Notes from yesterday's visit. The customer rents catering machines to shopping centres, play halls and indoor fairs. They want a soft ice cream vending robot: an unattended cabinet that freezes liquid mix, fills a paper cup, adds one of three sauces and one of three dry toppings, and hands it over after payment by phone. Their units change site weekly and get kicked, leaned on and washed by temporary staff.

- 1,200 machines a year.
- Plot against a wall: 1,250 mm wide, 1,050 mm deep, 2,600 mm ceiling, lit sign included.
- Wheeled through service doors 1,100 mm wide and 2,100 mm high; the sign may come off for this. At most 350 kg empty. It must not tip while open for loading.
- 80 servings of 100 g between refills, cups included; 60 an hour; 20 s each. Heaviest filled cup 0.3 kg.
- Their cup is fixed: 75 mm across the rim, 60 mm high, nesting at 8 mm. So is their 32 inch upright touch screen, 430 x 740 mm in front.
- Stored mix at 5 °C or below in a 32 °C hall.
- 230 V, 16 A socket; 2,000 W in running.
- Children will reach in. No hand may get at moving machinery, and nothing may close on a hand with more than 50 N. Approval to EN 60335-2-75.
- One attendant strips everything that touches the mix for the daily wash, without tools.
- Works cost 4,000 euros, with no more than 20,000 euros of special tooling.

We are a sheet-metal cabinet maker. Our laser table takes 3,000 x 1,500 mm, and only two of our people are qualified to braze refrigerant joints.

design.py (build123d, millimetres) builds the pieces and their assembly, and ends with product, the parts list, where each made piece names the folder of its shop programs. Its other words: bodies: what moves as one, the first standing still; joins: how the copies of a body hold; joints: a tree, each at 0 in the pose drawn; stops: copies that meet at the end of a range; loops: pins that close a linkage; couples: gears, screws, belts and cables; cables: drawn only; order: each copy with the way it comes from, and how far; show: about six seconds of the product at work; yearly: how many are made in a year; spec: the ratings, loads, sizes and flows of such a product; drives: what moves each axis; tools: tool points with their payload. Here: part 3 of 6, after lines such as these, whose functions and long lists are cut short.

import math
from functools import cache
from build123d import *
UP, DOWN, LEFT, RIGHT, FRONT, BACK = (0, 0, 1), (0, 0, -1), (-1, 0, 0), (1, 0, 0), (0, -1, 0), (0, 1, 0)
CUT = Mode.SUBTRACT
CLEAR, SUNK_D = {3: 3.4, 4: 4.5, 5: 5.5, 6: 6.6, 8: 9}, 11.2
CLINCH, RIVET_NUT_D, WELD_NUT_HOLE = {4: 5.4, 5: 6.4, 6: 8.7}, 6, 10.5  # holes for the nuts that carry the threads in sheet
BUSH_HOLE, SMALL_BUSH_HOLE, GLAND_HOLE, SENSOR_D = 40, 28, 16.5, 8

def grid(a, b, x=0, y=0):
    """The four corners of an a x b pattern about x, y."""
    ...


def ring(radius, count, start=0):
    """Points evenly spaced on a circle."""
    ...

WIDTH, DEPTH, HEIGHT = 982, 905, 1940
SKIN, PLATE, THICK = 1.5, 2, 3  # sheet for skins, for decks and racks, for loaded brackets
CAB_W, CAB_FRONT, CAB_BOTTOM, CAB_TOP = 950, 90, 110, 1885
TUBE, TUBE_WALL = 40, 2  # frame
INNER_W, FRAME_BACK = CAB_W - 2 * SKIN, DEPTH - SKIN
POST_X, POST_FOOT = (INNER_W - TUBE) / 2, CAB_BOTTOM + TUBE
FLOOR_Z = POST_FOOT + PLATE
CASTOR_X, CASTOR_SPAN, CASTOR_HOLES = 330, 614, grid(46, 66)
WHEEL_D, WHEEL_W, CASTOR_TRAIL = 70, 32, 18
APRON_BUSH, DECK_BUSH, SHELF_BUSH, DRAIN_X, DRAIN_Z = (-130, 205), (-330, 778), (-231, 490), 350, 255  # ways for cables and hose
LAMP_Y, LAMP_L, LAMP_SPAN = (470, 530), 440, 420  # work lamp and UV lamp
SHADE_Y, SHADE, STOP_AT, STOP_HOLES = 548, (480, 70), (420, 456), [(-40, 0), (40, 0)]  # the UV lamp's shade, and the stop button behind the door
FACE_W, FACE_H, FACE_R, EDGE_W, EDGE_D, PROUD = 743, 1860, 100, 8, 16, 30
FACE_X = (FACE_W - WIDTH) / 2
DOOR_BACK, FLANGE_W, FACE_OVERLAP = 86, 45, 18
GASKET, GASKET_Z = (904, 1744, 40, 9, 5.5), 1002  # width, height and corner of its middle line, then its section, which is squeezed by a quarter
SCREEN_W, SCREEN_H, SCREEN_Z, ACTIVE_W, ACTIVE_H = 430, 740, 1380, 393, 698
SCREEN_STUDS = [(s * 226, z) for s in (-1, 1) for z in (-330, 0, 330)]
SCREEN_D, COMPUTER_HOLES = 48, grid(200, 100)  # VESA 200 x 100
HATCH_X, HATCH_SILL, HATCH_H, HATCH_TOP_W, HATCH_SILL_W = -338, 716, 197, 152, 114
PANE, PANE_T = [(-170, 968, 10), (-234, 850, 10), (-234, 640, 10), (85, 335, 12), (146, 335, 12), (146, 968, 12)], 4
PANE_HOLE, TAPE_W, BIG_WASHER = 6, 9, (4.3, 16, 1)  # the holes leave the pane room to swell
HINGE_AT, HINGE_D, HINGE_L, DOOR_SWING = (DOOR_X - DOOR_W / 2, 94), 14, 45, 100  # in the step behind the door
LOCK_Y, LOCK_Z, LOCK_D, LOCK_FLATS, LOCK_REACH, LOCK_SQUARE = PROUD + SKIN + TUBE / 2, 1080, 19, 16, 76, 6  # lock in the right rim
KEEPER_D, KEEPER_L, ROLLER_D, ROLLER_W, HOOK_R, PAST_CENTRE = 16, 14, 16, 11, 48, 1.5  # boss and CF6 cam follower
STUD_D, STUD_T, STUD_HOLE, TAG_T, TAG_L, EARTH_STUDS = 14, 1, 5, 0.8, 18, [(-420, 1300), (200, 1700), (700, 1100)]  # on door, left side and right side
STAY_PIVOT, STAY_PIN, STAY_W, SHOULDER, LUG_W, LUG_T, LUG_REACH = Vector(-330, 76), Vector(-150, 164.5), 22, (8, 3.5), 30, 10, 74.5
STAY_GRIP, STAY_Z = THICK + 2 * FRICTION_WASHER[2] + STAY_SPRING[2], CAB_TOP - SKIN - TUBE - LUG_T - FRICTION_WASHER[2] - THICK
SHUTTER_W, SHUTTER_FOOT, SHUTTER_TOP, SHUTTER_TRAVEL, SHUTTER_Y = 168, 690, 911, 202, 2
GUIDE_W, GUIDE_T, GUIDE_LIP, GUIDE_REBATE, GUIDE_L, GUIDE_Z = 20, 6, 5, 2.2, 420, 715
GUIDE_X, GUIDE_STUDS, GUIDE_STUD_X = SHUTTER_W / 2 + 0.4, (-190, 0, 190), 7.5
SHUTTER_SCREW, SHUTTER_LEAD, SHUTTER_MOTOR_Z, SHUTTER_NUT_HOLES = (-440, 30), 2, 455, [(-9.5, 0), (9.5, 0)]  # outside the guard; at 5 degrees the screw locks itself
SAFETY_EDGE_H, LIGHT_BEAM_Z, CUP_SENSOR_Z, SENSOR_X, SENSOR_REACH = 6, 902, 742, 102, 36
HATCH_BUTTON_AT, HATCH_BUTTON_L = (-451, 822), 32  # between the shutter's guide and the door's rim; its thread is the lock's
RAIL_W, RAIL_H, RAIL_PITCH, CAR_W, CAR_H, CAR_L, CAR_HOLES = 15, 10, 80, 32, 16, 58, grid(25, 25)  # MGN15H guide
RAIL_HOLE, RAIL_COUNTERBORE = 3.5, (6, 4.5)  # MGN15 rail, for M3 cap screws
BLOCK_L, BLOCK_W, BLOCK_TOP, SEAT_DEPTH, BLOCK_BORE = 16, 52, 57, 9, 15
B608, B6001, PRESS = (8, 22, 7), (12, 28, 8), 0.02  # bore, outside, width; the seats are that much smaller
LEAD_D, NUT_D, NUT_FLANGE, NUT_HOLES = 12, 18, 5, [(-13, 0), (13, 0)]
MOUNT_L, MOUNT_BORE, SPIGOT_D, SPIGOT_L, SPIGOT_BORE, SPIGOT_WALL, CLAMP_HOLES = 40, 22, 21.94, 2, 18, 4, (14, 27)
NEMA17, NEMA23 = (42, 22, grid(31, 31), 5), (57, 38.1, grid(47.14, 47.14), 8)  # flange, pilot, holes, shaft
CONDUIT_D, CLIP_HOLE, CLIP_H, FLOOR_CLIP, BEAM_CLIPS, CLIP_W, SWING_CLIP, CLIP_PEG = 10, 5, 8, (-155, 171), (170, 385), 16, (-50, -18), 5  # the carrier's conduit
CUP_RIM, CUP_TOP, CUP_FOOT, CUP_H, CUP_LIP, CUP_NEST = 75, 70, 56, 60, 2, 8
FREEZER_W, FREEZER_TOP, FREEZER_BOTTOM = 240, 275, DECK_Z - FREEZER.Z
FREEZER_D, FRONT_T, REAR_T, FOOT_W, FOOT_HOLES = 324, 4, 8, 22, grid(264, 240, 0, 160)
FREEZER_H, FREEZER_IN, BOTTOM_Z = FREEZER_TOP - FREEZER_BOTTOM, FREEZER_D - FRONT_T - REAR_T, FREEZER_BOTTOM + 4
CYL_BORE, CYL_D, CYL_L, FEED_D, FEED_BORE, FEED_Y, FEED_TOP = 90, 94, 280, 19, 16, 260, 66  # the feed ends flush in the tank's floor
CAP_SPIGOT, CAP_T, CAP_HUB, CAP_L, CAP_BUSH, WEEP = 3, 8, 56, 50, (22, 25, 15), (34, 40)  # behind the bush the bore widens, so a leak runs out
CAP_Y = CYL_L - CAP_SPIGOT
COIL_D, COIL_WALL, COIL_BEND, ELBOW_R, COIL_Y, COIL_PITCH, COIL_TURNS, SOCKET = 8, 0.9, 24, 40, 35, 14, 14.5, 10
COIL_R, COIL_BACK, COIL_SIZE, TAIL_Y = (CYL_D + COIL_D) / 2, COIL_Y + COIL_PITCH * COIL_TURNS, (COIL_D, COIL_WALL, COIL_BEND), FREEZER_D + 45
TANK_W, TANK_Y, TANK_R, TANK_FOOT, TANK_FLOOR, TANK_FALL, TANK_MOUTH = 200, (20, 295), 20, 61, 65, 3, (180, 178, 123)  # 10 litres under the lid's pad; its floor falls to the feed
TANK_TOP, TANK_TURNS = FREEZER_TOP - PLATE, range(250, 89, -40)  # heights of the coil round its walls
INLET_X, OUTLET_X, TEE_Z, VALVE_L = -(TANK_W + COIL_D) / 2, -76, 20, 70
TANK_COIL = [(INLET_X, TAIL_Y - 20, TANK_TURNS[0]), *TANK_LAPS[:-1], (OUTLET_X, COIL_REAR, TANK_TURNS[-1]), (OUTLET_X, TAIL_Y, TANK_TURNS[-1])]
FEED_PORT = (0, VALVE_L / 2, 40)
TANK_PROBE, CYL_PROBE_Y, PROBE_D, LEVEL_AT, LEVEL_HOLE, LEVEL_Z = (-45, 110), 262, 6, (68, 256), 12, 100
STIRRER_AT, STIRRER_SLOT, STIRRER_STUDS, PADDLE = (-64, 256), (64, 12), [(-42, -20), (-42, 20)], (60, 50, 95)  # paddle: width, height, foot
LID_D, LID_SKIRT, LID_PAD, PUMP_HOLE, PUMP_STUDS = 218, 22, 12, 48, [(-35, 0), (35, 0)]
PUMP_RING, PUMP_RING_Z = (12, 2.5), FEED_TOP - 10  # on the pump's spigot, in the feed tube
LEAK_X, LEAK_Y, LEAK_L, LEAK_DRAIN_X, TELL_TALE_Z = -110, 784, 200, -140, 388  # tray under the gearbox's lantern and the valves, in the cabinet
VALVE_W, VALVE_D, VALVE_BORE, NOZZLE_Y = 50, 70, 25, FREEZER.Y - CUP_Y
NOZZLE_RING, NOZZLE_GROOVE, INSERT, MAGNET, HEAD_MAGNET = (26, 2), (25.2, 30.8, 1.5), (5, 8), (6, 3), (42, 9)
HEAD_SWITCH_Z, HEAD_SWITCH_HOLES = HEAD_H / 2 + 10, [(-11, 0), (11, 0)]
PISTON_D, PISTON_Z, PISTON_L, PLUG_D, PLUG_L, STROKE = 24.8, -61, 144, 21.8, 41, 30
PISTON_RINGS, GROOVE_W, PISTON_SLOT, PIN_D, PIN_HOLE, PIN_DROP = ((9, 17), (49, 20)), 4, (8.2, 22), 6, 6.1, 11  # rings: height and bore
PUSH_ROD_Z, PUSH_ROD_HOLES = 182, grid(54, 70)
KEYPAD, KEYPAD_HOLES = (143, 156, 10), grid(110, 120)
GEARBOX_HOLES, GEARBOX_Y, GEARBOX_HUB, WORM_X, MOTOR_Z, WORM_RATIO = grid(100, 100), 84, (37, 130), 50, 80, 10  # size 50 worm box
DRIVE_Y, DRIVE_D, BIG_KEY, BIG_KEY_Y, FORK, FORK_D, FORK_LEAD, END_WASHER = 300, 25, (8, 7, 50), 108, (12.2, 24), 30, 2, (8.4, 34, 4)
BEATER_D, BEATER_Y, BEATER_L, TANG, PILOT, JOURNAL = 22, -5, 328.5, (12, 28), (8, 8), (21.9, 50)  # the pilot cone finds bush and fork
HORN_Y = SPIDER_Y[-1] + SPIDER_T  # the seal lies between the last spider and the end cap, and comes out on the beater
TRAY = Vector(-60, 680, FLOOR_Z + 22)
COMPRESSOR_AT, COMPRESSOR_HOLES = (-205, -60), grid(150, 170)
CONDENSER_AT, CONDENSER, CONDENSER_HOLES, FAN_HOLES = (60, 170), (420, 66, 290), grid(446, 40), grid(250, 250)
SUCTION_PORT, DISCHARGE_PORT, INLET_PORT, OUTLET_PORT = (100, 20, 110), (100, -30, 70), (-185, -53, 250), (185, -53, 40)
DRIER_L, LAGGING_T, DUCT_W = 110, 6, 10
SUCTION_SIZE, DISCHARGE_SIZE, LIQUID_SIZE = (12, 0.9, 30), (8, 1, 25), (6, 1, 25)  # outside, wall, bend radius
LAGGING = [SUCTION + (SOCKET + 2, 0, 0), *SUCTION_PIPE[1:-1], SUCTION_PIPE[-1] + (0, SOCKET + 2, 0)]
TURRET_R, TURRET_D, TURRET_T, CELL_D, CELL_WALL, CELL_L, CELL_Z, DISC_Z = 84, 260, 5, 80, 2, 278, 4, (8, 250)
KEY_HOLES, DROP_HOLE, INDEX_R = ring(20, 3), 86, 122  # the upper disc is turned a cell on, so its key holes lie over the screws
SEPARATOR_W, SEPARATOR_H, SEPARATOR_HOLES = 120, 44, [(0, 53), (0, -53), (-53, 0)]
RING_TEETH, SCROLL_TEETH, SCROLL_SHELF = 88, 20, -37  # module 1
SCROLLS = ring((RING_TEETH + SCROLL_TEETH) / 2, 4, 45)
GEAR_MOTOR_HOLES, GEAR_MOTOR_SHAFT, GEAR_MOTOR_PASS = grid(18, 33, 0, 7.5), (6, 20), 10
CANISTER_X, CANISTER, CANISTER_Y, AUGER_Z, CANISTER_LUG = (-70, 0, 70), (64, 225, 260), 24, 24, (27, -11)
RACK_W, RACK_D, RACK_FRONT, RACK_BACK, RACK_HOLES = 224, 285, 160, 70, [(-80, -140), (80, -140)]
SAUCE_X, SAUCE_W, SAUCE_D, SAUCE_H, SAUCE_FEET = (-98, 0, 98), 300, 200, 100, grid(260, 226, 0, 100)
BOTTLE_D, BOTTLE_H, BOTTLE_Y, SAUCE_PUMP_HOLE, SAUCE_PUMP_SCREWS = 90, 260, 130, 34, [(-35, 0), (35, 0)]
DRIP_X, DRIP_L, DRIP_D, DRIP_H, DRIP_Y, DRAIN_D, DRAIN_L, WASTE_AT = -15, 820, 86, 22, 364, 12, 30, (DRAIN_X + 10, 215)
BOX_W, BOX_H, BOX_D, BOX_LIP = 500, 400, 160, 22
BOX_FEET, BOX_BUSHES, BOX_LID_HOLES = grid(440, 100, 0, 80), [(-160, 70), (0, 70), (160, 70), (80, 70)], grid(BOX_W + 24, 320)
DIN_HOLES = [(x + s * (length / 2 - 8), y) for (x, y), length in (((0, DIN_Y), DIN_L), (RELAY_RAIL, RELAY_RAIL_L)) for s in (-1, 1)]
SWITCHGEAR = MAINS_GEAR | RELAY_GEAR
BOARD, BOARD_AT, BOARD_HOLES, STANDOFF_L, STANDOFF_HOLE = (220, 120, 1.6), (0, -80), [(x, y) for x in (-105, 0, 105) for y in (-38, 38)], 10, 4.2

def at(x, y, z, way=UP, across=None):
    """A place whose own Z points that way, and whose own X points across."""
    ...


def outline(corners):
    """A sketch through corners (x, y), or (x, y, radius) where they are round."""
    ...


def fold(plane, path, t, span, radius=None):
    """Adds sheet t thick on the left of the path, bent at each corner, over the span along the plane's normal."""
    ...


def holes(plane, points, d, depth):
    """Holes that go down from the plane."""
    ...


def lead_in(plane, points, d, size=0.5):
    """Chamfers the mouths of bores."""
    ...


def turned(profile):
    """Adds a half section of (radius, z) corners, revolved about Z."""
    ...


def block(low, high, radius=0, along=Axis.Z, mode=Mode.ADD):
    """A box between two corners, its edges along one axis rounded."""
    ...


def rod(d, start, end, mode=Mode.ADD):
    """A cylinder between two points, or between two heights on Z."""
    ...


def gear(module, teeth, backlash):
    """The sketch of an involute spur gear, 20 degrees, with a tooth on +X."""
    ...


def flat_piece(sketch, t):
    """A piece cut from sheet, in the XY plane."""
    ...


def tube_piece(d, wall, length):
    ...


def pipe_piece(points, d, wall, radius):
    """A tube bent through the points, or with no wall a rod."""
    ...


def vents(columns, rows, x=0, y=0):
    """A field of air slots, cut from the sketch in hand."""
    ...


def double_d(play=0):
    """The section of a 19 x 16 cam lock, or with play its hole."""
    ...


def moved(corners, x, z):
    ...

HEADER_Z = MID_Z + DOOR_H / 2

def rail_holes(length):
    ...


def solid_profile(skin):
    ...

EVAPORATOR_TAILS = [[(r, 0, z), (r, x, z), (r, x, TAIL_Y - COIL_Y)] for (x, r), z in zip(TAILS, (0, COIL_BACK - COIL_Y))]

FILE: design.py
def make_sauce_rack():
    with BuildPart() as rack:
        foot = 22
        fold(Plane.YZ, [(SAUCE_D + foot, PLATE), (SAUCE_D, PLATE), (SAUCE_D, SAUCE_H), (0, SAUCE_H), (0, PLATE), (-foot, PLATE)], PLATE, (-SAUCE_W / 2, SAUCE_W / 2))
        holes(Plane.XY.offset(PLATE), SAUCE_FEET, CLEAR[4], PLATE)
        holes(Plane.XY.offset(SAUCE_H), [(x, BOTTLE_Y) for x in SAUCE_X], BOTTLE_D + 2, PLATE)
        for x in SAUCE_X:
            holes(Plane(at(x, 0, SAUCE_H / 2, FRONT)), [(0, 0)], SAUCE_PUMP_HOLE, PLATE)
            holes(Plane(at(x, 0, SAUCE_H / 2, FRONT)), SAUCE_PUMP_SCREWS, CLINCH[4], PLATE)
    return rack.part


TROUGH = [(-DRIP_D / 2, DRIP_H), (-DRIP_D / 2, 0, 2 * SKIN), (DRIP_D / 2, 0, 2 * SKIN), (DRIP_D / 2, DRIP_H)]


def make_drip_end():
    return flat_piece(outline(TROUGH), SKIN)


def trough(length, drain):
    with BuildPart() as piece:
        fold(Plane.YZ, [corner[:2] for corner in TROUGH], SKIN, (-length / 2, length / 2))
        holes(Plane.XY.offset(SKIN), [(drain, 0)], DRAIN_D + 0.2, SKIN)
    return piece.part


def make_drip_tray():
    return trough(DRIP_L, DRAIN_X - DRIP_X)


def make_leak_tray():  # its hose ends over the drip tray, where a leak is seen
    return trough(LEAK_L, LEAK_DRAIN_X - LEAK_X)


def make_drain():
    return tube_piece(DRAIN_D, 1, DRAIN_L)


# ---- Electrical box

def make_electrical_box():
    """Its own Z runs to the front, from the outside of its back wall."""
    with BuildPart() as box:
        w, h, gap = BOX_W / 2, BOX_H / 2, 2 * PLATE + 0.5
        lips = [(-w - BOX_LIP, BOX_D - PLATE), (-w, BOX_D - PLATE), (-w, 0), (w, 0), (w, BOX_D - PLATE), (w + BOX_LIP, BOX_D - PLATE)]
        fold(Plane.XZ, lips, PLATE, (gap - h, h - gap))
        fold(Plane.YZ, [(-h, BOX_D), (-h, 0), (h, 0), (h, BOX_D)], PLATE, (gap - w, w - gap))
        bottom, back = Plane(at(0, -h, 0, FRONT)), Plane.XY.offset(PLATE)
        holes(bottom, BOX_FEET, CLINCH[4], PLATE)
        holes(bottom, BOX_BUSHES, BUSH_HOLE, PLATE)
        holes(Plane.XY.offset(BOX_D), BOX_LID_HOLES, CLINCH[4], PLATE)
        holes(back, DIN_HOLES, CLINCH[4], PLATE)
        holes(Plane(at(*BOARD_AT, PLATE)), BOARD_HOLES, STANDOFF_HOLE, PLATE)
    return box.part


def make_box_lid():
    with BuildPart() as lid:
        with BuildSketch():
            RectangleRounded(BOX_W + 2 * BOX_LIP, BOX_H - 2, 4)
            vents(4, 3, 0, BOX_H / 2 - 45)
            vents(4, 3, 0, 45 - BOX_H / 2)
        extrude(amount=SKIN)
        holes(Plane.XY.offset(SKIN), BOX_LID_HOLES, CLEAR[4], SKIN)
    return lid.part


def make_motion_board():
    with BuildPart() as board:
        with BuildSketch():
            Rectangle(*BOARD[:2])
        extrude(amount=BOARD[2])
        holes(Plane.XY.offset(BOARD[2]), BOARD_HOLES, 3.2, BOARD[2])
    return board.part


# ---- Bought: fasteners, bearings and seals

SCREW_STANDARDS = {"Cap screw": "ISO4762", "Button screw": "ISO7380", "Bolt": "ISO4017", "Sunk screw": "ISO10642"}
HEAD_D = {"Cap screw": {3: 5.5, 4: 7, 5: 8.5}, "Button screw": {3: 5.7, 4: 7.6, 5: 9.5}, "Bolt": {6: 10, 8: 13}, "Sunk screw": {5: SUNK_D}}
KEY_SIZE = {"Cap screw": {3: 2.5, 4: 3, 5: 4}, "Button screw": {3: 2, 4: 2.5, 5: 3}}


def hexagon(across, low, high, mode=Mode.ADD):
    with BuildSketch(Plane.XY.offset(low)) as section:
        RegularPolygon(across / 2, 6, major_radius=False)
    extrude(section.sketch, amount=high - low, mode=mode)


def sector(radius, start, end, low, high, mode=Mode.ADD):
    add(Rot(0, 0, start) * Solid.make_cylinder(radius, high - low, Plane.XY.offset(low), end - start), mode=mode)


def ring_piece(bore, outside, width):
    return tube_piece(outside, (outside - bore) / 2, width)


@cache
def make_screw(name):
    kind, size = name.split(" M")
    d, length = map(int, size.split("x"))
    with BuildPart() as screw:
        head = HEAD_D[kind][d]
        if kind == "Bolt":
            hexagon(head, 0, 0.66 * d)
        elif kind == "Sunk screw":
            turned(solid_profile([(d / 2, (d - head) / 2), (head / 2, 0)]))
        else:
            height = d if kind == "Cap screw" else 0.55 * d
            crown = [(head / 2, 0.9 * d), (0.45 * head, d)] if kind == "Cap screw" else [(head / 2, 0.08 * d), (0.45 * head, 0.22 * d), (0.4 * d, height)]
            turned(solid_profile([(head / 2, 0), *crown]))
            hexagon(KEY_SIZE[kind][d], 0.45 * height, height, CUT)
        rod(d, -length, 0)
        if kind == "Sunk screw":
            hexagon(3, -2, 0, CUT)
    return screw.part


def make_nut(d, across, height):
    with BuildPart() as nut:
        hexagon(across, 0, height)
        rod(d, 0, height, CUT)
    return nut.part


def make_lock_nut():
    with BuildPart() as nut:
        hexagon(13, 0, 6.8)
        turned(solid_profile([(6.1, 6.8), (5.2, 9.2)]))
        rod(8, 0, 9.2, CUT)
    return nut.part


def make_earth_tag():
    with BuildPart() as tag:
        rod(9, 0, TAG_T)
        block((-2, 0, 0), (2, 11, TAG_T))
        rod(5, (0, 10, 2.5), (0, TAG_L, 2.5))
        rod(4.3, 0, TAG_T, CUT)
    return tag.part


def make_pin(d, length):
    with BuildPart() as pin:
        rod(d, 0, length)
    return pin.part


def make_weld_stud():
    with BuildPart() as stud:
        rod(STUD_D, 0, STUD_T)
        rod(4, STUD_T, STUD_T + 16)
    return stud.part


def make_flange_nut():
    with BuildPart() as nut:
        rod(10, 0, 0.8)
        hexagon(7, 0, 4.6)
        rod(4, 0, 4.6, CUT)
    return nut.part


def make_shoulder_screw(d, length):
    """From the face of its shoulder."""
    with BuildPart() as screw:
        turned(solid_profile([(3, -8), (3, 0), (d / 2, 0), (d / 2, length), (6.5, length), (6.5, length + 5), (6, length + 5.5)]))
        hexagon(4, length + 2, length + 6, CUT)
    return screw.part


def make_set_screw(d, length):
    with BuildPart() as screw:
        rod(d, -length, 0)
        hexagon(d / 2, -length * 0.4, 0, CUT)
    return screw.part


def make_clinch_nut(d):
    outside, height = {4: (7.9, 2), 5: (8.7, 2), 6: (11, 4)}[d]
    with BuildPart() as nut:
        rod(outside, 0, height)
        rod(CLINCH[d], -0.9, 0)
        rod(d, -1, height, CUT)
    return nut.part


def make_rivet_nut():
    """From its flush head inward; the bulge that setting raises is left out."""
    with BuildPart() as nut:
        rod(RIVET_NUT_D, 0, 10.5)
        rod(4, 0, 10.5, CUT)
        rod(4.6, 0, 4, CUT)
    return nut.part


def make_insert():
    with BuildPart() as insert:
        turned([(2, 0), (2, -INSERT[1]), (INSERT[0] / 2, -INSERT[1]), (INSERT[0] / 2, 0)])
    return insert.part


def make_knurled_nut():
    with BuildPart() as nut:
        turned([(2, 0), (4, 0), (4, 5.2), (8, 5.2), (8, 9.2), (2, 9.2)])
    return nut.part


def make_thumb_screw():
    with BuildPart() as screw:
        turned(solid_profile([(2, -8), (2, 0), (8, 0), (8, 3.5)]))
    return screw.part


def make_shutter_stop():
    return ring_piece(4, STUD_D, 16)


def make_key(width, height, length):
    with BuildPart() as key:
        with BuildSketch():
            SlotOverall(length, width)
        extrude(amount=height)
    return key.part


def make_inner_ring(bore, outside, width):
    return ring_piece(bore, bore + 0.32 * (outside - bore), width)


def make_outer_ring(bore, outside, width):
    return ring_piece(bore + 0.32 * (outside - bore) + 0.6, outside, width)


def make_o_ring(bore, cord):
    with BuildPart() as seal:
        Torus((bore + cord) / 2, cord / 2)
    return seal.part


def make_shaft_seal():
    """A horn: its neck grips the beater's shaft, and its lip presses on the end cap, the more as the pressure rises."""
    with BuildPart() as seal:
        r, neck, lip = BEATER_D / 2, BEATER_D / 2 - 0.3, CAP_Y - HORN_Y + 0.5
        turned([(neck, 0), (r + 5, 0), (r + 5, 7), (r + 11, lip - 2), (r + 11, lip), (r + 8, lip), (r + 2, 9), (neck, 9)])
    return seal.part


def make_cable_bush(d, length=8):
    with BuildPart() as bush:
        rod(d + 4, 0, 2)
        rod(d, -length, 0)
        rod(d - 4, -length, 2, CUT)
    return bush.part


def make_conduit_clip():
    """The conduit runs along its X."""
    with BuildPart() as clip:
        block((-6, -7, 0), (6, 7, CLIP_H + 7), 2, Axis.X)
        rod(CLIP_HOLE, -CLIP_PEG, 0)
        rod(CONDUIT_D, (-6, 0, CLIP_H), (6, 0, CLIP_H), CUT)
    return clip.part


def make_gland():
    with BuildPart() as gland:
        hexagon(19, 0, 3.5)
        turned(solid_profile([(8, -8), (8, 3.5), (7.6, 3.5), (7.6, 5.5), (10.6, 5.5), (10.6, 19), (7.6, 25)]))
        rod(10.2, -8, 25, CUT)
    return gland.part


def make_hand_nut():
    with BuildPart() as knob:
        with BuildSketch(Plane.XY.offset(14)):
            Circle(15)
            with PolarLocations(19, 4, 45):
                Circle(8, mode=CUT)
        extrude(amount=10)
        rod(14, 0, 14)
        rod(6, 0, 18, CUT)
    return knob.part


# ---- Bought: cabinet and door fittings

def make_castor_plate():
    with BuildPart() as plate:
        block((-35, -45, -4), (35, 45, 0), 8)
        turned(solid_profile([(12, -24), (12, -20), (6, -20), (6, -10), (26, -10), (26, -4)]))
        holes(Plane.XY, CASTOR_HOLES, CLEAR[8], 4)
    return plate.part


AXLE = (CASTOR_TRAIL, 0, WHEEL_D / 2 - CAB_BOTTOM)


def make_castor_fork():
    with BuildPart() as fork:
        x, _, z = AXLE
        with BuildSketch(Plane.XZ):
            add(outline([(-24, -19), (x - 16, z - 14, 12), (x + 22, z - 14, 12), (24, -19)]))
        extrude(amount=WHEEL_W / 2 + 4, both=True)
        block((-50, -WHEEL_W / 2 - 1, z - 20), (60, WHEEL_W / 2 + 1, -19), mode=CUT)
        block((20, -WHEEL_W / 2 - 4, -33), (56, WHEEL_W / 2 + 4, -30))  # brake pedal
        rod(56, -19.9, -10.05)
        rod(12.1, -20, -10, CUT)
        rod(10, (x, -WHEEL_W / 2 - 6, z), (x, WHEEL_W / 2 + 6, z))
    return fork.part


def make_castor_wheel():
    with BuildPart() as wheel:
        r, w = WHEEL_D / 2, WHEEL_W / 2
        turned([(5.05, -w - 0.9), (12, -w - 0.9), (14, 4 - w), (r - 11, 4 - w), (r - 9, -w), (r, -w, 6), (r, w, 6), (r - 9, w), (r - 11, w - 4), (14, w - 4),
              (12, w + 0.9), (5.05, w + 0.9)])
    return wheel.part


def make_hinge_pin():
    with BuildPart() as half:
        x = -CAB_W / 2 - HINGE_AT[0]
        rod(HINGE_D, -HINGE_L, 0)
        rod(9, 0, HINGE_L - 5)
        block((x - 5, 0, -HINGE_L), (x, 30, -2))
    return half.part


def make_hinge_socket():
    with BuildPart() as half:
        rod(HINGE_D, 0, HINGE_L)
        block((0, DOOR_BACK - HINGE_AT[1], 2), (6, 0, HINGE_L))
        rod(9.1, 0, HINGE_L - 3, CUT)
    return half.part


def make_lock_body():
    with BuildPart() as body:
        turned(solid_profile([(11.5, 0), (10.5, 2)]))
        extrude(double_d(), amount=-LOCK_REACH)
        rod(12.1, -LOCK_REACH, 2, CUT)
        sector(8.2, 0, 130, -LOCK_REACH, 5 - LOCK_REACH, CUT)
    return body.part


def make_lock_plug():
    with BuildPart() as plug:
        end, s = -LOCK_REACH - 0.1, LOCK_SQUARE / 2
        rod(12, end, 2)
        sector(8, 0, 40, end, 4 - LOCK_REACH)
        block((-s, -s, end - THICK + 0.2), (s, s, end))
        rod(4, end - THICK, end + 8, CUT)
        block((-0.8, -4, -12), (0.8, 4, 2), mode=CUT)
    return plug.part


def make_roller_stud():
    with BuildPart() as stud:
        turned(solid_profile([(3, -12), (3, 0), (5.5, 0), (5.5, 0.6), (4, 0.6), (4, ROLLER_W + 0.7), (5.5, ROLLER_W + 0.7), (5.5, ROLLER_W + 1.3)]))
        hexagon(3, ROLLER_W - 3, ROLLER_W + 2, CUT)
    return stud.part


def make_window_tape():
    with BuildPart() as tape:
        with BuildSketch():
            pane = add(outline(moved(PANE, 0, HATCH_SILL)))
            offset(pane, -TAPE_W, mode=CUT)
        extrude(amount=STUD_T, dir=UP)
    return tape.part


def band(width, height, radius, wide, thick):
    """A strip laid round a rounded rectangle, on its inside."""
    with BuildPart() as strip:
        with BuildSketch():
            RectangleRounded(width, height, radius)
            RectangleRounded(width - 2 * wide, height - 2 * wide, radius - wide, mode=CUT)
        extrude(amount=thick)
    return strip


def make_lit_edge():  # a soft strip, cut from the reel and stuck on round the rim; the butt of its ends is left out
    with BuildPart() as edge:
        add(band(FACE_W, FACE_H, FACE_R, EDGE_W, EDGE_D).part)
        fillet(edge.faces().sort_by(Axis.Z)[-1].outer_wire().edges(), 4)
    return edge.part


def make_door_gasket():
    width, height, radius, wide, thick = GASKET
    return band(width + wide, height + wide, radius + wide / 2, wide, thick).part


def make_screen():
    """From the inside of the door's skin."""
    with BuildPart() as screen:
        block((-SCREEN_W / 2, -SCREEN_H / 2, -STUD_T), (SCREEN_W / 2, SCREEN_H / 2, SKIN + 2), 1)
        block((-SCREEN_W / 2 - 21, -SCREEN_H / 2 - 18, -STUD_T - 2), (SCREEN_W / 2 + 21, SCREEN_H / 2 + 18, -STUD_T), 5)
        block((-210, -365, -SCREEN_D), (210, 365, -2))
        block((-ACTIVE_W / 2, -ACTIVE_H / 2, 0), (ACTIVE_W / 2, ACTIVE_H / 2, 4), mode=CUT)
        holes(Plane.XY, SCREEN_STUDS, STUD_HOLE, STUD_T + 2)
        holes(Plane(at(0, 0, -SCREEN_D, DOWN)), COMPUTER_HOLES, 4, 8)
    return screen.part


def make_display():
    return flat_piece(outline(grid(ACTIVE_W, ACTIVE_H)), SKIN + 1.5)


def make_computer():
    with BuildPart() as computer:
        block((-108, -58, 0), (108, 58, 2), 4)
        block((-90, -58, 0), (90, 58, 28))
        for x in range(-80, 81, 16):
            block((x - 3, -58, 24), (x + 3, 58, 28), mode=CUT)
        holes(Plane.XY.offset(2), COMPUTER_HOLES, CLEAR[4], 2)
    return computer.part


def make_bar(length, width, height):
    with BuildPart() as bar:
        block((-length / 2, -width / 2, 0), (length / 2, width / 2, height))
    return bar.part


def make_lamp():
    with BuildPart() as lamp:
        block((-LAMP_L / 2, -13, 0), (LAMP_L / 2, 13, 2))
        block((-195, -13, 0), (195, 13, 22), 6, Axis.X)
        holes(Plane.XY.offset(2), grid(LAMP_SPAN, 0)[:2], CLEAR[4], 2)
    return lamp.part


def make_stop_button():
    with BuildPart() as button:
        block((-47, -12, 0), (47, 12, 2), 4)
        block((-32, -28, 0), (32, 28, 76), 5)
        rod(22, (0, 28, 52), (0, 46, 52))
        rod(40, (0, 46, 52), (0, 58, 52))
        holes(Plane.XY.offset(2), STOP_HOLES, CLEAR[4], 2)
    return button.part


def make_hatch_button():
    """From the front of the door's face."""
    with BuildPart() as push:
        turned(solid_profile([(11.5, 0), (10.5, 2)]))
        rod(LOCK_D, -HATCH_BUTTON_L, 0)
    return push.part


def make_antenna():
    with BuildPart() as antenna:
        turned(solid_profile([(8, -10), (8, 0), (23, 0), (23, 8), (16, 15)]))
    return antenna.part


def make_sensor(d=SENSOR_D, reach=5):
    """A threaded barrel that looks along -Z, with its lock nut on z = 0."""
    with BuildPart() as sensor:
        rod(d, -reach, 20)
        hexagon(d + 3, 0, 3.5)
    return sensor.part


def make_door_switch():
    with BuildPart() as switch:
        add(make_sensor())
        rod(4, -8, -5)  # its plunger, pressed in
    return switch.part


# ---- Bought: guides, screws and motors

def make_rail(length):
    with BuildPart() as rail:
        block((BLOCK_L + 2, -RAIL_W / 2, 0), (length - BLOCK_L - 2, RAIL_W / 2, RAIL_H))
        for s in (-1, 1):
            block((0, s * 7.25 - 0.75, 6), (length, s * 7.25 + 0.75, 8), mode=CUT)
        holes(Plane.XY.offset(RAIL_H), rail_holes(length), RAIL_HOLE, RAIL_H)
        holes(Plane.XY.offset(RAIL_H), rail_holes(length), *RAIL_COUNTERBORE)
    return rail.part


def make_guide_car():
    with BuildPart() as car:
        block((-CAR_L / 2, -CAR_W / 2, 4), (CAR_L / 2, CAR_W / 2, CAR_H))
        block((-CAR_L, -RAIL_W / 2 - 0.03, 0), (CAR_L, RAIL_W / 2 + 0.03, RAIL_H + 0.03), mode=CUT)
        for s in (-1, 1):
            block((-CAR_L / 2, s * 7.3 - 0.75, 6.03), (CAR_L / 2, s * 7.3 + 0.75, 7.97))
        holes(Plane.XY.offset(CAR_H), CAR_HOLES, 3, 5)
    return car.part


JOURNAL_D, JOURNAL_END, COUPLING_Z, COUPLING_L = 6, 19.5, 8, 25  # the end steps down, so the M8 nut passes over it


def make_lead_screw(length):
    with BuildPart() as screw:
        rod(B608[0], 1 - length, COUPLING_Z)
        rod(JOURNAL_D, COUPLING_Z, JOURNAL_END)
        rod(LEAD_D, SEAT_DEPTH - length, -SEAT_DEPTH)
    return screw.part


def make_lead_nut():
    with BuildPart() as nut:
        block((-17, -11, 0), (17, 11, NUT_FLANGE), 5)
        rod(NUT_D - 0.05, -25, 0)
        rod(LEAD_D + 0.1, -25, NUT_FLANGE, CUT)
        holes(Plane.XY.offset(NUT_FLANGE), NUT_HOLES, CLEAR[3], NUT_FLANGE)
    return nut.part

def make_coupling(motor_shaft):
    with BuildPart() as coupling:
        rod(20, 0, COUPLING_L)
        rod(JOURNAL_D, 0, 12, CUT)
        rod(motor_shaft, 12, COUPLING_L, CUT)
        for z in CLAMP_HOLES:
            rod(4, (0, 7, z - COUPLING_Z), (0, 10, z - COUPLING_Z), CUT)
    return coupling.part


def make_stator(frame, length, driver=0):
    """A motor's case below its face, with brake, encoder and driver on its back if it has them."""
    size, pilot, pattern, shaft = frame
    with BuildPart() as stator:
        block((-size / 2, -size / 2, -length), (size / 2, size / 2, 0), 4)
        if driver:
            block((2 - size / 2, 2 - size / 2, -length - driver), (size / 2 - 2, size / 2 - 2, -length), 4)
        block((-8, size / 2 - 3, -length - driver + 3), (8, size / 2 + 6, -length - driver + 11))  # keyed socket
        rod(pilot, 0, 2 if frame is NEMA17 else 1.6)
        rod(0.6 * size, 8 - length, -8, CUT)
        rod(shaft + 0.06, 3 - length, 2, CUT)
        holes(Plane.XY, pattern, *((3, 5) if frame is NEMA17 else (CLEAR[4], 5)))
        if frame is NEMA23:
            holes(Plane.XY.offset(-5), pattern, 12, length + driver)
    return stator.part


def make_rotor(frame, length, shaft_l, flat=False, screw=0):
    size, _, _, shaft = frame
    with BuildPart() as rotor:
        rod(0.6 * size - 0.5, 8.05 - length, -8.05)
        rod(shaft, 3.5 - length, shaft_l)
        if flat:
            block((shaft / 2 - 0.5, -shaft, 4), (shaft, shaft, shaft_l), mode=CUT)
        if screw:
            rod(8, shaft_l, screw)
    return rotor.part


def make_shutter_nut():
    with BuildPart() as nut:
        rod(25, -3.5, 0)
        rod(10.2, 0, 10)
        rod(8.1, -4, 10, CUT)
        holes(Plane.XY, SHUTTER_NUT_HOLES, 3, 3.5)
    return nut.part


def make_gear_motor():
    with BuildPart() as motor:
        block((-16, -15, -26), (16, 31, 0), 3)
        rod(25, (0, 31, -13), (0, 75, -13))
        rod(9, 0, 1.5)
        rod(22, -16, -9, CUT)
        rod(GEAR_MOTOR_SHAFT[0] + 0.06, -22, 2, CUT)
        holes(Plane.XY, GEAR_MOTOR_HOLES, 3, 6)
    return motor.part


def d_shaft(low, high, play=0, mode=Mode.ADD):
    with BuildSketch(Plane.XY.offset(low)) as section:
        Circle((GEAR_MOTOR_SHAFT[0] + play) / 2)
        with Locations((GEAR_MOTOR_SHAFT[0] / 2 + 0.5 + play / 2, 0)):
            Rectangle(2, 8, mode=CUT)
    extrude(section.sketch, amount=high - low, mode=mode)


def make_gear_motor_shaft():
    with BuildPart() as shaft:
        rod(21, -15.95, -9.05)
        rod(GEAR_MOTOR_SHAFT[0], -21, 4)
        d_shaft(4, GEAR_MOTOR_SHAFT[1])
    return shaft.part


# ---- Bought: the freezer's units

WORM_AT = lambda z: (WORM_X, GEARBOX_Y, z)
ALONG = lambda y: (0, y, 0)


def make_gearbox():
    with BuildPart() as box:
        block((-62, 0, -62), (62, 9, 62), 12, Axis.Y)
        rod(76, ALONG(9), ALONG(45))
        block((-60, GEARBOX_Y - 43, -60), (76, GEARBOX_Y + 43, 62), 14, Axis.Y)
        rod(60, WORM_AT(40), WORM_AT(MOTOR_Z - 10))
        rod(120, WORM_AT(MOTOR_Z - 10), WORM_AT(MOTOR_Z))
        rod(CAP_HUB + 0.1, ALONG(0), ALONG(4), CUT)
        rod(60, ALONG(3), ALONG(GEARBOX_HUB[0] - 1), CUT)
        block((-15, 13, -40), (15, GEARBOX_HUB[0] - 1, 0), mode=CUT)  # the lantern is open below
        rod(40.1, ALONG(0), ALONG(GEARBOX_HUB[1]), CUT)
        rod(82, ALONG(GEARBOX_Y - 13), ALONG(GEARBOX_Y + 13), CUT)
        rod(20.1, WORM_AT(-50), WORM_AT(MOTOR_Z), CUT)
        holes(Plane(at(0, 9, 0, BACK)), GEARBOX_HOLES, CLEAR[8], 9)
    return box.part


def make_worm_wheel():
    with BuildPart() as wheel:
        start, end = GEARBOX_HUB
        rod(40, ALONG(start), ALONG(end))
        rod(79, ALONG(GEARBOX_Y - 12.95), ALONG(GEARBOX_Y + 12.95))
        rod(DRIVE_D, ALONG(start), ALONG(end), CUT)
        block((0, start, -BIG_KEY[0] / 2), (DRIVE_D / 2 + 3.3, end, BIG_KEY[0] / 2), mode=CUT)
    return wheel.part


def make_beater_stator():
    with BuildPart() as motor:
        turned(solid_profile([(60, 0), (60, 10), (68, 22), (68, 170), (78, 170), (78, 225), (62, 240)]))
        with BuildSketch(Plane.XY.offset(28)):
            with PolarLocations(72, 20):
                Rectangle(12, 3)
        extrude(amount=142)
        block((60, -42, 50), (122, 42, 134), 6, Axis.X)  # terminal box
        rod(76, 40, 150, CUT)
        rod(20.1, 0, 200, CUT)
    return motor.part


def make_beater_rotor():
    """With the worm on its shaft."""
    with BuildPart() as rotor:
        rod(20, -MOTOR_Z - 49, 195)
        rod(75, 40.05, 149.95)
    return rotor.part


def make_push_rod_case():
    with BuildPart() as case:
        block((-20, -65, -50), (20, 0, 50), 6)
        block((-35, -4, -44), (35, 0, 44), 4, Axis.Y)
        rod(24.2, (0, -NOZZLE_Y, -42), (0, -NOZZLE_Y, STROKE - 32), CUT)
        rod(14.1, (0, -NOZZLE_Y, -50), (0, -NOZZLE_Y, -42), CUT)
        holes(Plane(at(0, -4, 0, FRONT)), PUSH_ROD_HOLES, CLEAR[4], 4)
    return case.part


PIN_Z = PISTON_Z + PISTON_L - PIN_DROP


def make_push_rod():
    with BuildPart() as piece:
        eye = PIN_Z - PUSH_ROD_Z
        rod(24, -42, -32)
        rod(14, eye + PIN_DROP + 1, -42)
        block((-4, -5.5, eye - 6), (4, 5.5, eye + PIN_DROP + 1))
        rod(PIN_HOLE, (-5, 0, eye), (5, 0, eye), CUT)
    return piece.part


def make_keypad():
    with BuildPart() as keypad:
        w, h, t = KEYPAD
        block((-w / 2, -h / 2, 0), (w / 2, h / 2, t), 3)
        with BuildSketch(Plane.XY.offset(t)):
            with Locations((0, 1)), GridLocations(25, 22, 5, 2):
                Circle(7)
        extrude(amount=1.5)
        for x, wide in ((-33, 18), (12, 32)):
            block((x - wide / 2, 32, t - 1), (x + wide / 2, 50, t), mode=CUT)  # displays
        rod(12, (-40, 0, -10), (-40, 0, 0))
        holes(Plane(at(0, 0, 0, DOWN)), KEYPAD_HOLES, 4, 6)
    return keypad.part


PUMP_FOOT = FEED_TOP + 4 - FREEZER_TOP


def make_mix_pump():
    """It draws from under its foot; its holes let it float on the studs, so the spigot finds the feed tube."""
    with BuildPart() as pump:
        r, groove, z = FEED_BORE / 2 - 0.1, PUMP_RING[0] / 2, PUMP_RING_Z - FREEZER_TOP
        spigot = [(r - 1.5, z - 8), (r, z - 5), (r, z - 1.7), (groove, z - 1.7), (groove, z + 1.7), (r, z + 1.7), (r, PUMP_FOOT)]
        turned(solid_profile([*spigot, (22, PUMP_FOOT), (22, PUMP_FOOT + 45), (12, PUMP_FOOT + 45), (12, 0), (24, 0), (24, 104)]))
        block((-45, -28, 0), (45, 28, 4), 12)
        rod(9, (17, 0, PUMP_FOOT + 45), (17, 0, PUMP_FOOT + 70))  # relief valve
        rod(9, z - 8, PUMP_FOOT + 20, CUT)
        rod(30, PUMP_FOOT + 20, PUMP_FOOT + 36, CUT)
        rod(8, (0, 14, PUMP_FOOT), (0, 14, PUMP_FOOT + 30), CUT)
        rod(8.1, PUMP_FOOT + 30, 95, CUT)
        rod(30, 20, 85, CUT)
        holes(Plane.XY.offset(4), PUMP_STUDS, 6, 4)
    return pump.part


def make_mix_pump_rotor():
    with BuildPart() as rotor:
        rod(20, PUMP_FOOT + 23, PUMP_FOOT + 35.9)
        rod(8, PUMP_FOOT + 30, 94)
        rod(29, 20.05, 84.95)
    return rotor.part


def make_stirrer_motor():
    with BuildPart() as motor:
        block((-51, -36, 0), (17, 36, 4), 8)
        rod(32, 4, 70)
        rod(8.1, 0, 62, CUT)
        rod(22, 16, 56, CUT)
        holes(Plane.XY.offset(4), STIRRER_STUDS, CLEAR[4], 4)
    return motor.part


def make_stirrer():
    with BuildPart() as stirrer:
        width, height, foot = PADDLE
        rod(8, foot - FREEZER_TOP, 61)
        rod(21, 16.05, 55.95)
        block((-1, -width / 2, foot - FREEZER_TOP), (1, width / 2, foot + height - FREEZER_TOP), 8, Axis.X)
    return stirrer.part


def make_level_probe():
    with BuildPart() as probe:
        turned(solid_profile([(2.5, LEVEL_Z - FREEZER_TOP), (2.5, -14), (LEVEL_HOLE / 2 - 0.1, -10), (LEVEL_HOLE / 2 - 0.1, 0), (12, 0), (12, 20)]))
    return probe.part


def make_cylinder_probe():
    with BuildPart() as probe:
        rod(PROBE_D, (CYL_D - FREEZER_W) / 2, 20)
        rod(12, 0, 3)
    return probe.part


def make_head_switch():
    with BuildPart() as switch:
        block((-16, -7, 0), (16, 7, 13), 2)
        holes(Plane.XY.offset(13), HEAD_SWITCH_HOLES, CLEAR[3], 13)
        holes(Plane.XY.offset(13), HEAD_SWITCH_HOLES, 6, 5)
    return switch.part


def make_foam():
    with BuildPart() as foam:
        w, back = FREEZER_W / 2 - SKIN, FREEZER_D - REAR_T
        block((-w, FRONT_T + 3, BOTTOM_Z + SKIN), (w, back - 4, TANK_TOP))
        block((-TANK_W / 2, TANK_Y[0], TANK_FOOT), (TANK_W / 2, TANK_Y[1], TANK_TOP), TANK_R, mode=CUT)
        add(pipe_piece(TANK_COIL, COIL_D + 2, 0, COIL_BEND), mode=CUT)
        rod(2 * COIL_R + COIL_D + 3, ALONG(0), ALONG(back), CUT)
        for points in EVAPORATOR_TAILS:
            add(at(0, COIL_Y, 0, BACK, UP) * pipe_piece(points, COIL_D + 2, 0, ELBOW_R), mode=CUT)
        rod(FEED_D + 1, (0, FEED_Y, 0), (0, FEED_Y, TANK_FOOT), CUT)
        rod(PROBE_D + 1, (TANK_PROBE[0], TANK_Y[1], TANK_PROBE[1]), (TANK_PROBE[0], back, TANK_PROBE[1]), CUT)
        rod(PROBE_D + 0.1, (0, CYL_PROBE_Y, 0), (w, CYL_PROBE_Y, 0), CUT)
    return foam.part


def port(d, mouth, way):
    """A brazing socket for a pipe of that size."""
    mouth, way = Vector(mouth), Vector(way)
    rod(d + 4, mouth - way * 30, mouth)
    rod(d + 0.1, mouth - way * SOCKET, mouth, CUT)
    rod(d - 2, mouth - way * 20, mouth, CUT)


def service_valve(foot, way):
    """A stub with a capped Schrader valve, 1/4 SAE, to evacuate, charge and gauge by."""
    foot, way = Vector(foot), Vector(way)
    rod(6.4, foot, foot + way * 40)
    rod(13, foot + way * 40, foot + way * 58)


def make_compressor():
    with BuildPart() as compressor:
        turned([(0, 14), (88, 14, 45), (88, 150), (91, 150), (91, 160), (88, 160), (88, 250, 70), (0, 250)])
        block((-92, -102, 14), (92, 102, 17), 16)
        for x, y in COMPRESSOR_HOLES:
            rod(28, (x, y, 0), (x, y, 20))  # rubber mounts
        block((-35, 70, 80), (35, 125, 140), 6, Axis.Y)  # relay and overload
        holes(Plane.XY.offset(20), COMPRESSOR_HOLES, CLEAR[6], 20)
        port(12, SUCTION_PORT, RIGHT)
        port(8, DISCHARGE_PORT, RIGHT)
        service_valve((-55, 62, 170), BACK)
    return compressor.part


def make_condenser():
    with BuildPart() as condenser:
        w, d, h = CONDENSER[0] / 2, CONDENSER[1] / 2, CONDENSER[2]
        block((-w, -d, 0), (w, d, h))
        block((-w - 22, -d, 0), (w + 22, d, 2))
        with BuildSketch(Plane(at(0, -d, h / 2, FRONT))):
            with GridLocations(10, 0, 24, 1):
                Rectangle(8.5, h - 50)
        extrude(amount=-2 * d, mode=CUT)
        holes(Plane.XY.offset(2), CONDENSER_HOLES, CLEAR[4], 2)
        holes(Plane(at(0, -d, h / 2, FRONT)), FAN_HOLES, 4, 8)
        port(8, INLET_PORT, FRONT)
        port(8, OUTLET_PORT, FRONT)
        rod(22, (OUTLET_PORT[0], -d - 40, 120), (OUTLET_PORT[0], -d, 120))  # high-pressure switch
    return condenser.part


def make_fan_frame():
    with BuildPart() as frame:
        block((-140, -140, 0), (140, 140, 2), 8)
        rod(244, 0, 64)
        rod(240, 0, 64, CUT)
        block((-121, -4, 60), (121, 4, 64))
        block((-4, -121, 60), (4, 121, 64))
        with BuildSketch(Plane.XY.offset(62)) as guard:
            for r in range(112, 41, -10):
                Circle(r + 1)
                Circle(r - 1, mode=CUT)
        extrude(guard.sketch, amount=2)
        rod(84, 36, 70)
        rod(10.1, 36, 66, CUT)
        rod(50, 44, 60, CUT)
        holes(Plane.XY.offset(2), FAN_HOLES, CLEAR[4], 2)
    return frame.part


def make_fan_impeller():
    with BuildPart() as impeller:
        rod(90, 8, 34)
        rod(10, 34, 65)
        rod(49, 44.05, 59.95)
        with PolarLocations(76, 5), Locations((0, 0, 21)):
            Box(72, 56, 1.5, rotation=(22, 0, 0))
    return impeller.part


def make_drier():
    """From the bottom of the condenser's socket."""
    with BuildPart() as drier:
        turned(solid_profile([(4, 0), (4, 20), (20, 30), (20, DRIER_L - 26), (5, DRIER_L - 16), (5, DRIER_L)]))
        service_valve((15, 0, 40), RIGHT)
        rod(6.1, DRIER_L - SOCKET, DRIER_L, CUT)
        rod(4, 0, DRIER_L, CUT)
    return drier.part


def make_expansion_valve():
    """From the mouth that takes the evaporator's tail."""
    with BuildPart() as valve:
        block((-10, 22, -34), (10, VALVE_L - 22, 16), 2)
        for z in (-20, 8):
            rod(26, (-10, VALVE_L / 2, z), (-42, VALVE_L / 2, z))  # solenoids of cylinder and tank
        port(COIL_D, (0, 0, 0), FRONT)
        port(LIQUID_SIZE[0], (0, VALVE_L, 0), BACK)
        port(LIQUID_SIZE[0], FEED_PORT, UP)
    return valve.part


def make_regulator():
    """On the cylinder's level. It keeps the tank's coil at -2 C or warmer, while the cylinder's tail goes straight to the tee."""
    with BuildPart() as valve:
        y, top = VALVE_L / 2, TANK_TURNS[-1]
        rod(20, (0, y, -COIL_R - 8), (0, y, top))
        rod(26, (0, y, top - 16), (0, y, top + 85))
        rod(18, (0, y, -20), (-50, y, -20))  # low-pressure switch
        for z in (-COIL_R, top):
            port(COIL_D, (0, 0, z), FRONT)
        port(SUCTION_SIZE[0], (0, VALVE_L, TEE_Z), BACK)
    return valve.part


def make_lagging():
    return pipe_piece(LAGGING, SUCTION_SIZE[0] + 2 * LAGGING_T, LAGGING_T, SUCTION_SIZE[2])


DUCT_L = FRAME_BACK - TRAY.Y - CONDENSER_AT[1] - CONDENSER[1] / 2


def make_duct_seal():
    """Leads the condenser's air out through the panel; as squeezed."""
    return band(CONDENSER[0], CONDENSER[2], DUCT_W + 2, DUCT_W, DUCT_L + 0.5).part


# ---- Bought: dispensers' units

SEPARATOR_FOOT, SEPARATOR_GEAR = -PLATE - SEPARATOR_H, (-14, -6)


def make_separator_housing():
    with BuildPart() as housing:
        w, (low, high) = SEPARATOR_W / 2, SEPARATOR_GEAR
        block((-w, -w, SEPARATOR_FOOT), (w, w, -PLATE), 22)
        block((-22, w, -30), (-2, w + 12, -16))  # sensor that sees the stack's top
        rod(CELL_D, SEPARATOR_FOOT, 0, CUT)
        lead_in(Plane.XY.offset(-PLATE), [(0, 0)], CELL_D, (DROP_HOLE - CELL_D) / 2)
        rod(4, (-12, 0, -20), (-12, w, -20), CUT)
        rod(RING_TEETH + 2.2, low - 0.1, high + 0.1, CUT)
        holes(Plane.XY.offset(high + 0.1), SCROLLS, 37, high - SEPARATOR_FOOT - 2)
        holes(Plane.XY.offset(high + 3), SCROLLS, 10.1, SEPARATOR_H)
        under = Plane(at(0, 0, SEPARATOR_FOOT, DOWN))
        holes(under, SEPARATOR_HOLES, CLEAR[4], SEPARATOR_H)
        holes(under, SEPARATOR_HOLES, 12, SEPARATOR_H - 8)
    return housing.part


def make_ring_gear():
    with BuildPart() as piece:
        extrude(gear(1, RING_TEETH, 0.12), amount=SEPARATOR_GEAR[1] - SEPARATOR_GEAR[0], dir=UP)
        rod(CELL_D, 0, 20, CUT)
    return piece.part


def make_scroll():
    """Its lower shelf carries the stack; in a turn the upper one takes the second rim, and the first cup falls."""
    with BuildPart() as scroll:
        low, high = SEPARATOR_GEAR
        extrude(Pos(0, 0, low) * gear(1, SCROLL_TEETH, 0.12), amount=high - low, dir=UP)
        rod(10, SEPARATOR_FOOT + 1.7, high + 2.9)
        rod(26, SEPARATOR_FOOT + 2.2, low - 1)
        sector(18, 70, 290, SCROLL_SHELF - 2, SCROLL_SHELF)
        sector(18, -110, 110, SCROLL_SHELF + CUP_NEST - 3, SCROLL_SHELF + CUP_NEST - 1)
        d_shaft(SEPARATOR_FOOT, SEPARATOR_FOOT + GEAR_MOTOR_SHAFT[1] + 1, mode=CUT)
        rod(GEAR_MOTOR_SHAFT[0], SEPARATOR_FOOT, SEPARATOR_FOOT + 4.5, CUT)
    return scroll.part


def make_cups(count):
    """Nested cups, from the underside of the lowest rim."""
    with BuildPart() as cups:
        rims = [corner for k in range(count) for z in [k * CUP_NEST] for corner in ((CUP_TOP / 2, z), (CUP_RIM / 2, z), (CUP_RIM / 2, z + CUP_LIP),
              (CUP_TOP / 2, z + CUP_LIP))]
        top, foot = rims[-1][1], CUP_LIP - CUP_H
        turned([(0, foot), (CUP_FOOT / 2, foot), *rims[:-1], (CUP_TOP / 2 - 0.6, top), (CUP_FOOT / 2 - 0.5, top - CUP_H + 1), (0, top - CUP_H + 1)])
    return cups.part


def make_canister():
    with BuildPart() as canister:
        w, d, h = CANISTER[0] / 2, CANISTER[1], CANISTER[2]
        with BuildSketch(Plane.XZ):
            add(outline([(-20, 0, 3), (20, 0, 3), (20, 40), (w, 70), (w, h, 4), (-w, h, 4), (-w, 70), (-20, 40)]))
        extrude(amount=-d)
        rod(32, (0, -82, AUGER_Z), (0, 0, AUGER_Z))
        with BuildSketch(Plane.XZ.offset(-2)):
            add(outline([(-14, AUGER_Z - 14, 13), (14, AUGER_Z - 14, 13), (14, 36), (w - 2, 71), (w - 2, h - 2), (2 - w, h - 2), (2 - w, 71), (-14, 36)]))
        extrude(amount=10 - d, mode=CUT)
        rod(27.6, (0, -78, AUGER_Z), (0, 3, AUGER_Z), CUT)
        block((-10, -76, 0), (10, -54, AUGER_Z), mode=CUT)  # outlet
        rod(12.2, (0, d - 10, AUGER_Z), (0, d, AUGER_Z), CUT)
        rod(6.2, (0, -82, AUGER_Z), (0, 0, AUGER_Z), CUT)
        block((10, -20, 0), (35, 10, THICK))  # lug for the thumb screw
        holes(Plane.XY.offset(THICK), [CANISTER_LUG], CLEAR[4], THICK)
    return canister.part


DOG_FLOOR = GEAR_MOTOR_SHAFT[1]


def make_auger_dog():
    """From its motor's face. Its two pointed horns turn the auger's blade into the slot, at whatever angle it comes."""
    with BuildPart() as dog:
        rod(20, 4, DOG_FLOOR + 13.5)
        rod(13, DOG_FLOOR, DOG_FLOOR + 14, CUT)
        with BuildSketch(Plane.YZ):
            half = [(2.1, DOG_FLOOR), (2.1, DOG_FLOOR + 5.5), (11, DOG_FLOOR + 14.4)]
            add(outline(half + [(-y, z) for y, z in half[::-1]]))
        extrude(amount=11, both=True, mode=CUT)
        d_shaft(4, DOG_FLOOR, mode=CUT)
    return dog.part


def make_auger():
    """Along Z, from its motor's face."""
    with BuildPart() as auger:
        start, end = RACK_D - CANISTER_Y - CANISTER[1], RACK_D - CANISTER_Y + 82
        with BuildSketch(Plane.YZ):
            add(outline([(0, DOG_FLOOR + 1), (2, DOG_FLOOR + 3), (2, start - 2), (-2, start - 2), (-2, DOG_FLOOR + 3)]))  # pointed blade
        extrude(amount=9.5, both=True)
        rod(20, start - 2, start - 0.1)  # a collar on each side of the canister's wall
        rod(12, start - 2, start + 22)
        rod(20, start + 8.1, start + 10)
        rod(6, start, end)
        for z in range(start + 40, end - 30, 24):
            with Locations((0, 0, z)):
                Cylinder(12.5, 1.6, rotation=(24, 0, 0))  # flights
    return auger.part


def make_sauce_pump():
    with BuildPart() as pump:
        block((-42, -12, 0), (42, 12, 3), 6)
        turned(solid_profile([(16, -55), (16, 0), (27, 0), (27, 22), (24, 25)]))
        for x in (-18, 18):
            rod(7, (x, 10, 12), (x, 40, 12))
            rod(4, (x, 10, 12), (x, 40, 12), CUT)
        rod(44, 4, 20, CUT)
        rod(6.1, -45, 4, CUT)
        holes(Plane.XY.offset(3), SAUCE_PUMP_SCREWS, CLEAR[4], 3)
    return pump.part


def make_sauce_rotor():
    with BuildPart() as rotor:
        rod(6, -44, 6)
        rod(36, 4.05, 6)
        for x, y in ring(13, 3):
            rod(12, (x, y, 6), (x, y, 19.9))
    return rotor.part


def make_bottle():
    with BuildPart() as bottle:
        r, h = BOTTLE_D / 2, BOTTLE_H
        turned([(0, 0), (r, 0, 6), (r, h - 50), (22, h - 22), (22, h), (4, h), (4, h + 12), (2.5, h + 12), (2.5, h - 2), (20, h - 2), (20, h - 23), (r - 1.5, h - 51),
              (r - 1.5, 1.5, 4.5), (0, 1.5)])
    return bottle.part


FLOAT_AT = (40, -40)


def make_waste_tank():
    with BuildPart() as tank:
        x, z = DRAIN_X - WASTE_AT[0], DRAIN_Z - FLOOR_Z
        block((-65, -75, 0), (65, 75, 130), 12)
        rod(DRAIN_D, (x, 70, z), (x, 90, z))
        block((-63, -73, 2), (63, 73, 128), 10, mode=CUT)
        rod(DRAIN_D - 2, (x, 60, z), (x, 90, z), CUT)
        rod(30, 120, 130, CUT)
        rod(16, (*FLOAT_AT, 85), (*FLOAT_AT, 140))  # float switch
    return tank.part


# ---- Bought: switchgear

def make_din_rail(length):
    with BuildPart() as rail:
        with BuildSketch(Plane.YZ):
            half = [(13.5, 0), (13.5, 6.5), (17.5, 6.5), (17.5, 7.5), (12.5, 7.5), (12.5, 1)]
            add(outline(half + [(-y, z) for y, z in half[::-1]]))
        extrude(amount=length / 2, both=True)
        holes(Plane.XY.offset(1), grid(length - 16, 0)[:2], CLEAR[4], 1)
    return rail.part


def make_switchgear(name):
    _, w, h, d = SWITCHGEAR[name]
    with BuildPart() as unit:
        block((-w / 2, -h / 2, 3), (w / 2, h / 2, d - 14))
        block((-w / 2, 14 - h / 2, 3), (w / 2, h / 2 - 14, d))
        block((-w, -17.5, 6.5), (w, 17.5, 7.5), mode=CUT)
        block((-w, -14, 0), (w, 14, 7), mode=CUT)
        holes(Plane.XY.offset(d - 14), [(x, y * (h / 2 - 7)) for x in (-7, 7) for y in (-1, 1)], 5, 5)  # terminals
    return unit.part


# ---- Where the units lie

def on(frame, points, z=0, way=UP):
    """Places at the points of a frame's plane z, pointing that way."""
    return [frame * at(x, y, z, way) for x, y in points]


def front(x, y, z):
    """For what is drawn as seen from the front."""
    return at(x, y, z, FRONT)


def spot(place, x=0, y=0, z=0):
    return tuple((place * Pos(x, y, z)).position)


WORLD = Location()
INSIDE = front(0, SKIN, 0)  # the inside of the door's skin
SCREEN = front(FACE_X, SKIN, SCREEN_Z)
SIGN = lambda y: front(0, y, HEADER_Z)
LOCK = at(WIDTH / 2, LOCK_Y, LOCK_Z, RIGHT)
LOCK_CAM = LOCK * Pos(0, 0, -LOCK_REACH - 0.1 - THICK)
KEEPER = at(POST_X - TUBE / 2, LOCK_Y + HOOK_R, LOCK_Z + PAST_CENTRE, LEFT)
ROLLER = KEEPER * Pos(0, 0, KEEPER_L)
STAY_ENDS, STAY_WAY = [Pos(p.X, p.Y, STAY_Z) for p in (STAY_PIVOT, STAY_PIN)], tuple((STAY_PIN - STAY_PIVOT).normalized())
GUIDES = [at(HATCH_X + GUIDE_X, SKIN + STUD_T, GUIDE_Z), at(HATCH_X - GUIDE_X, SKIN + STUD_T, GUIDE_Z, DOWN, LEFT)]
GUIDE_HOLES = [(HATCH_X + s * (GUIDE_X + GUIDE_STUD_X), GUIDE_Z + z) for s in (-1, 1) for z in GUIDE_STUDS]
SHUTTER_MOTOR, SHUTTER_TAB = (at(*SHUTTER_SCREW, z) for z in (SHUTTER_MOTOR_Z, SHUTTER_FOOT))
HATCH_BUTTON = front(HATCH_BUTTON_AT[0], 0, HATCH_BUTTON_AT[1])
SENSOR_BRACKETS = [at(HATCH_X + s * SENSOR_X, SKIN, z, BACK, way) for s, way, z in ((1, RIGHT, LIGHT_BEAM_Z), (-1, LEFT, LIGHT_BEAM_Z), (-1, LEFT, CUP_SENSOR_Z))]
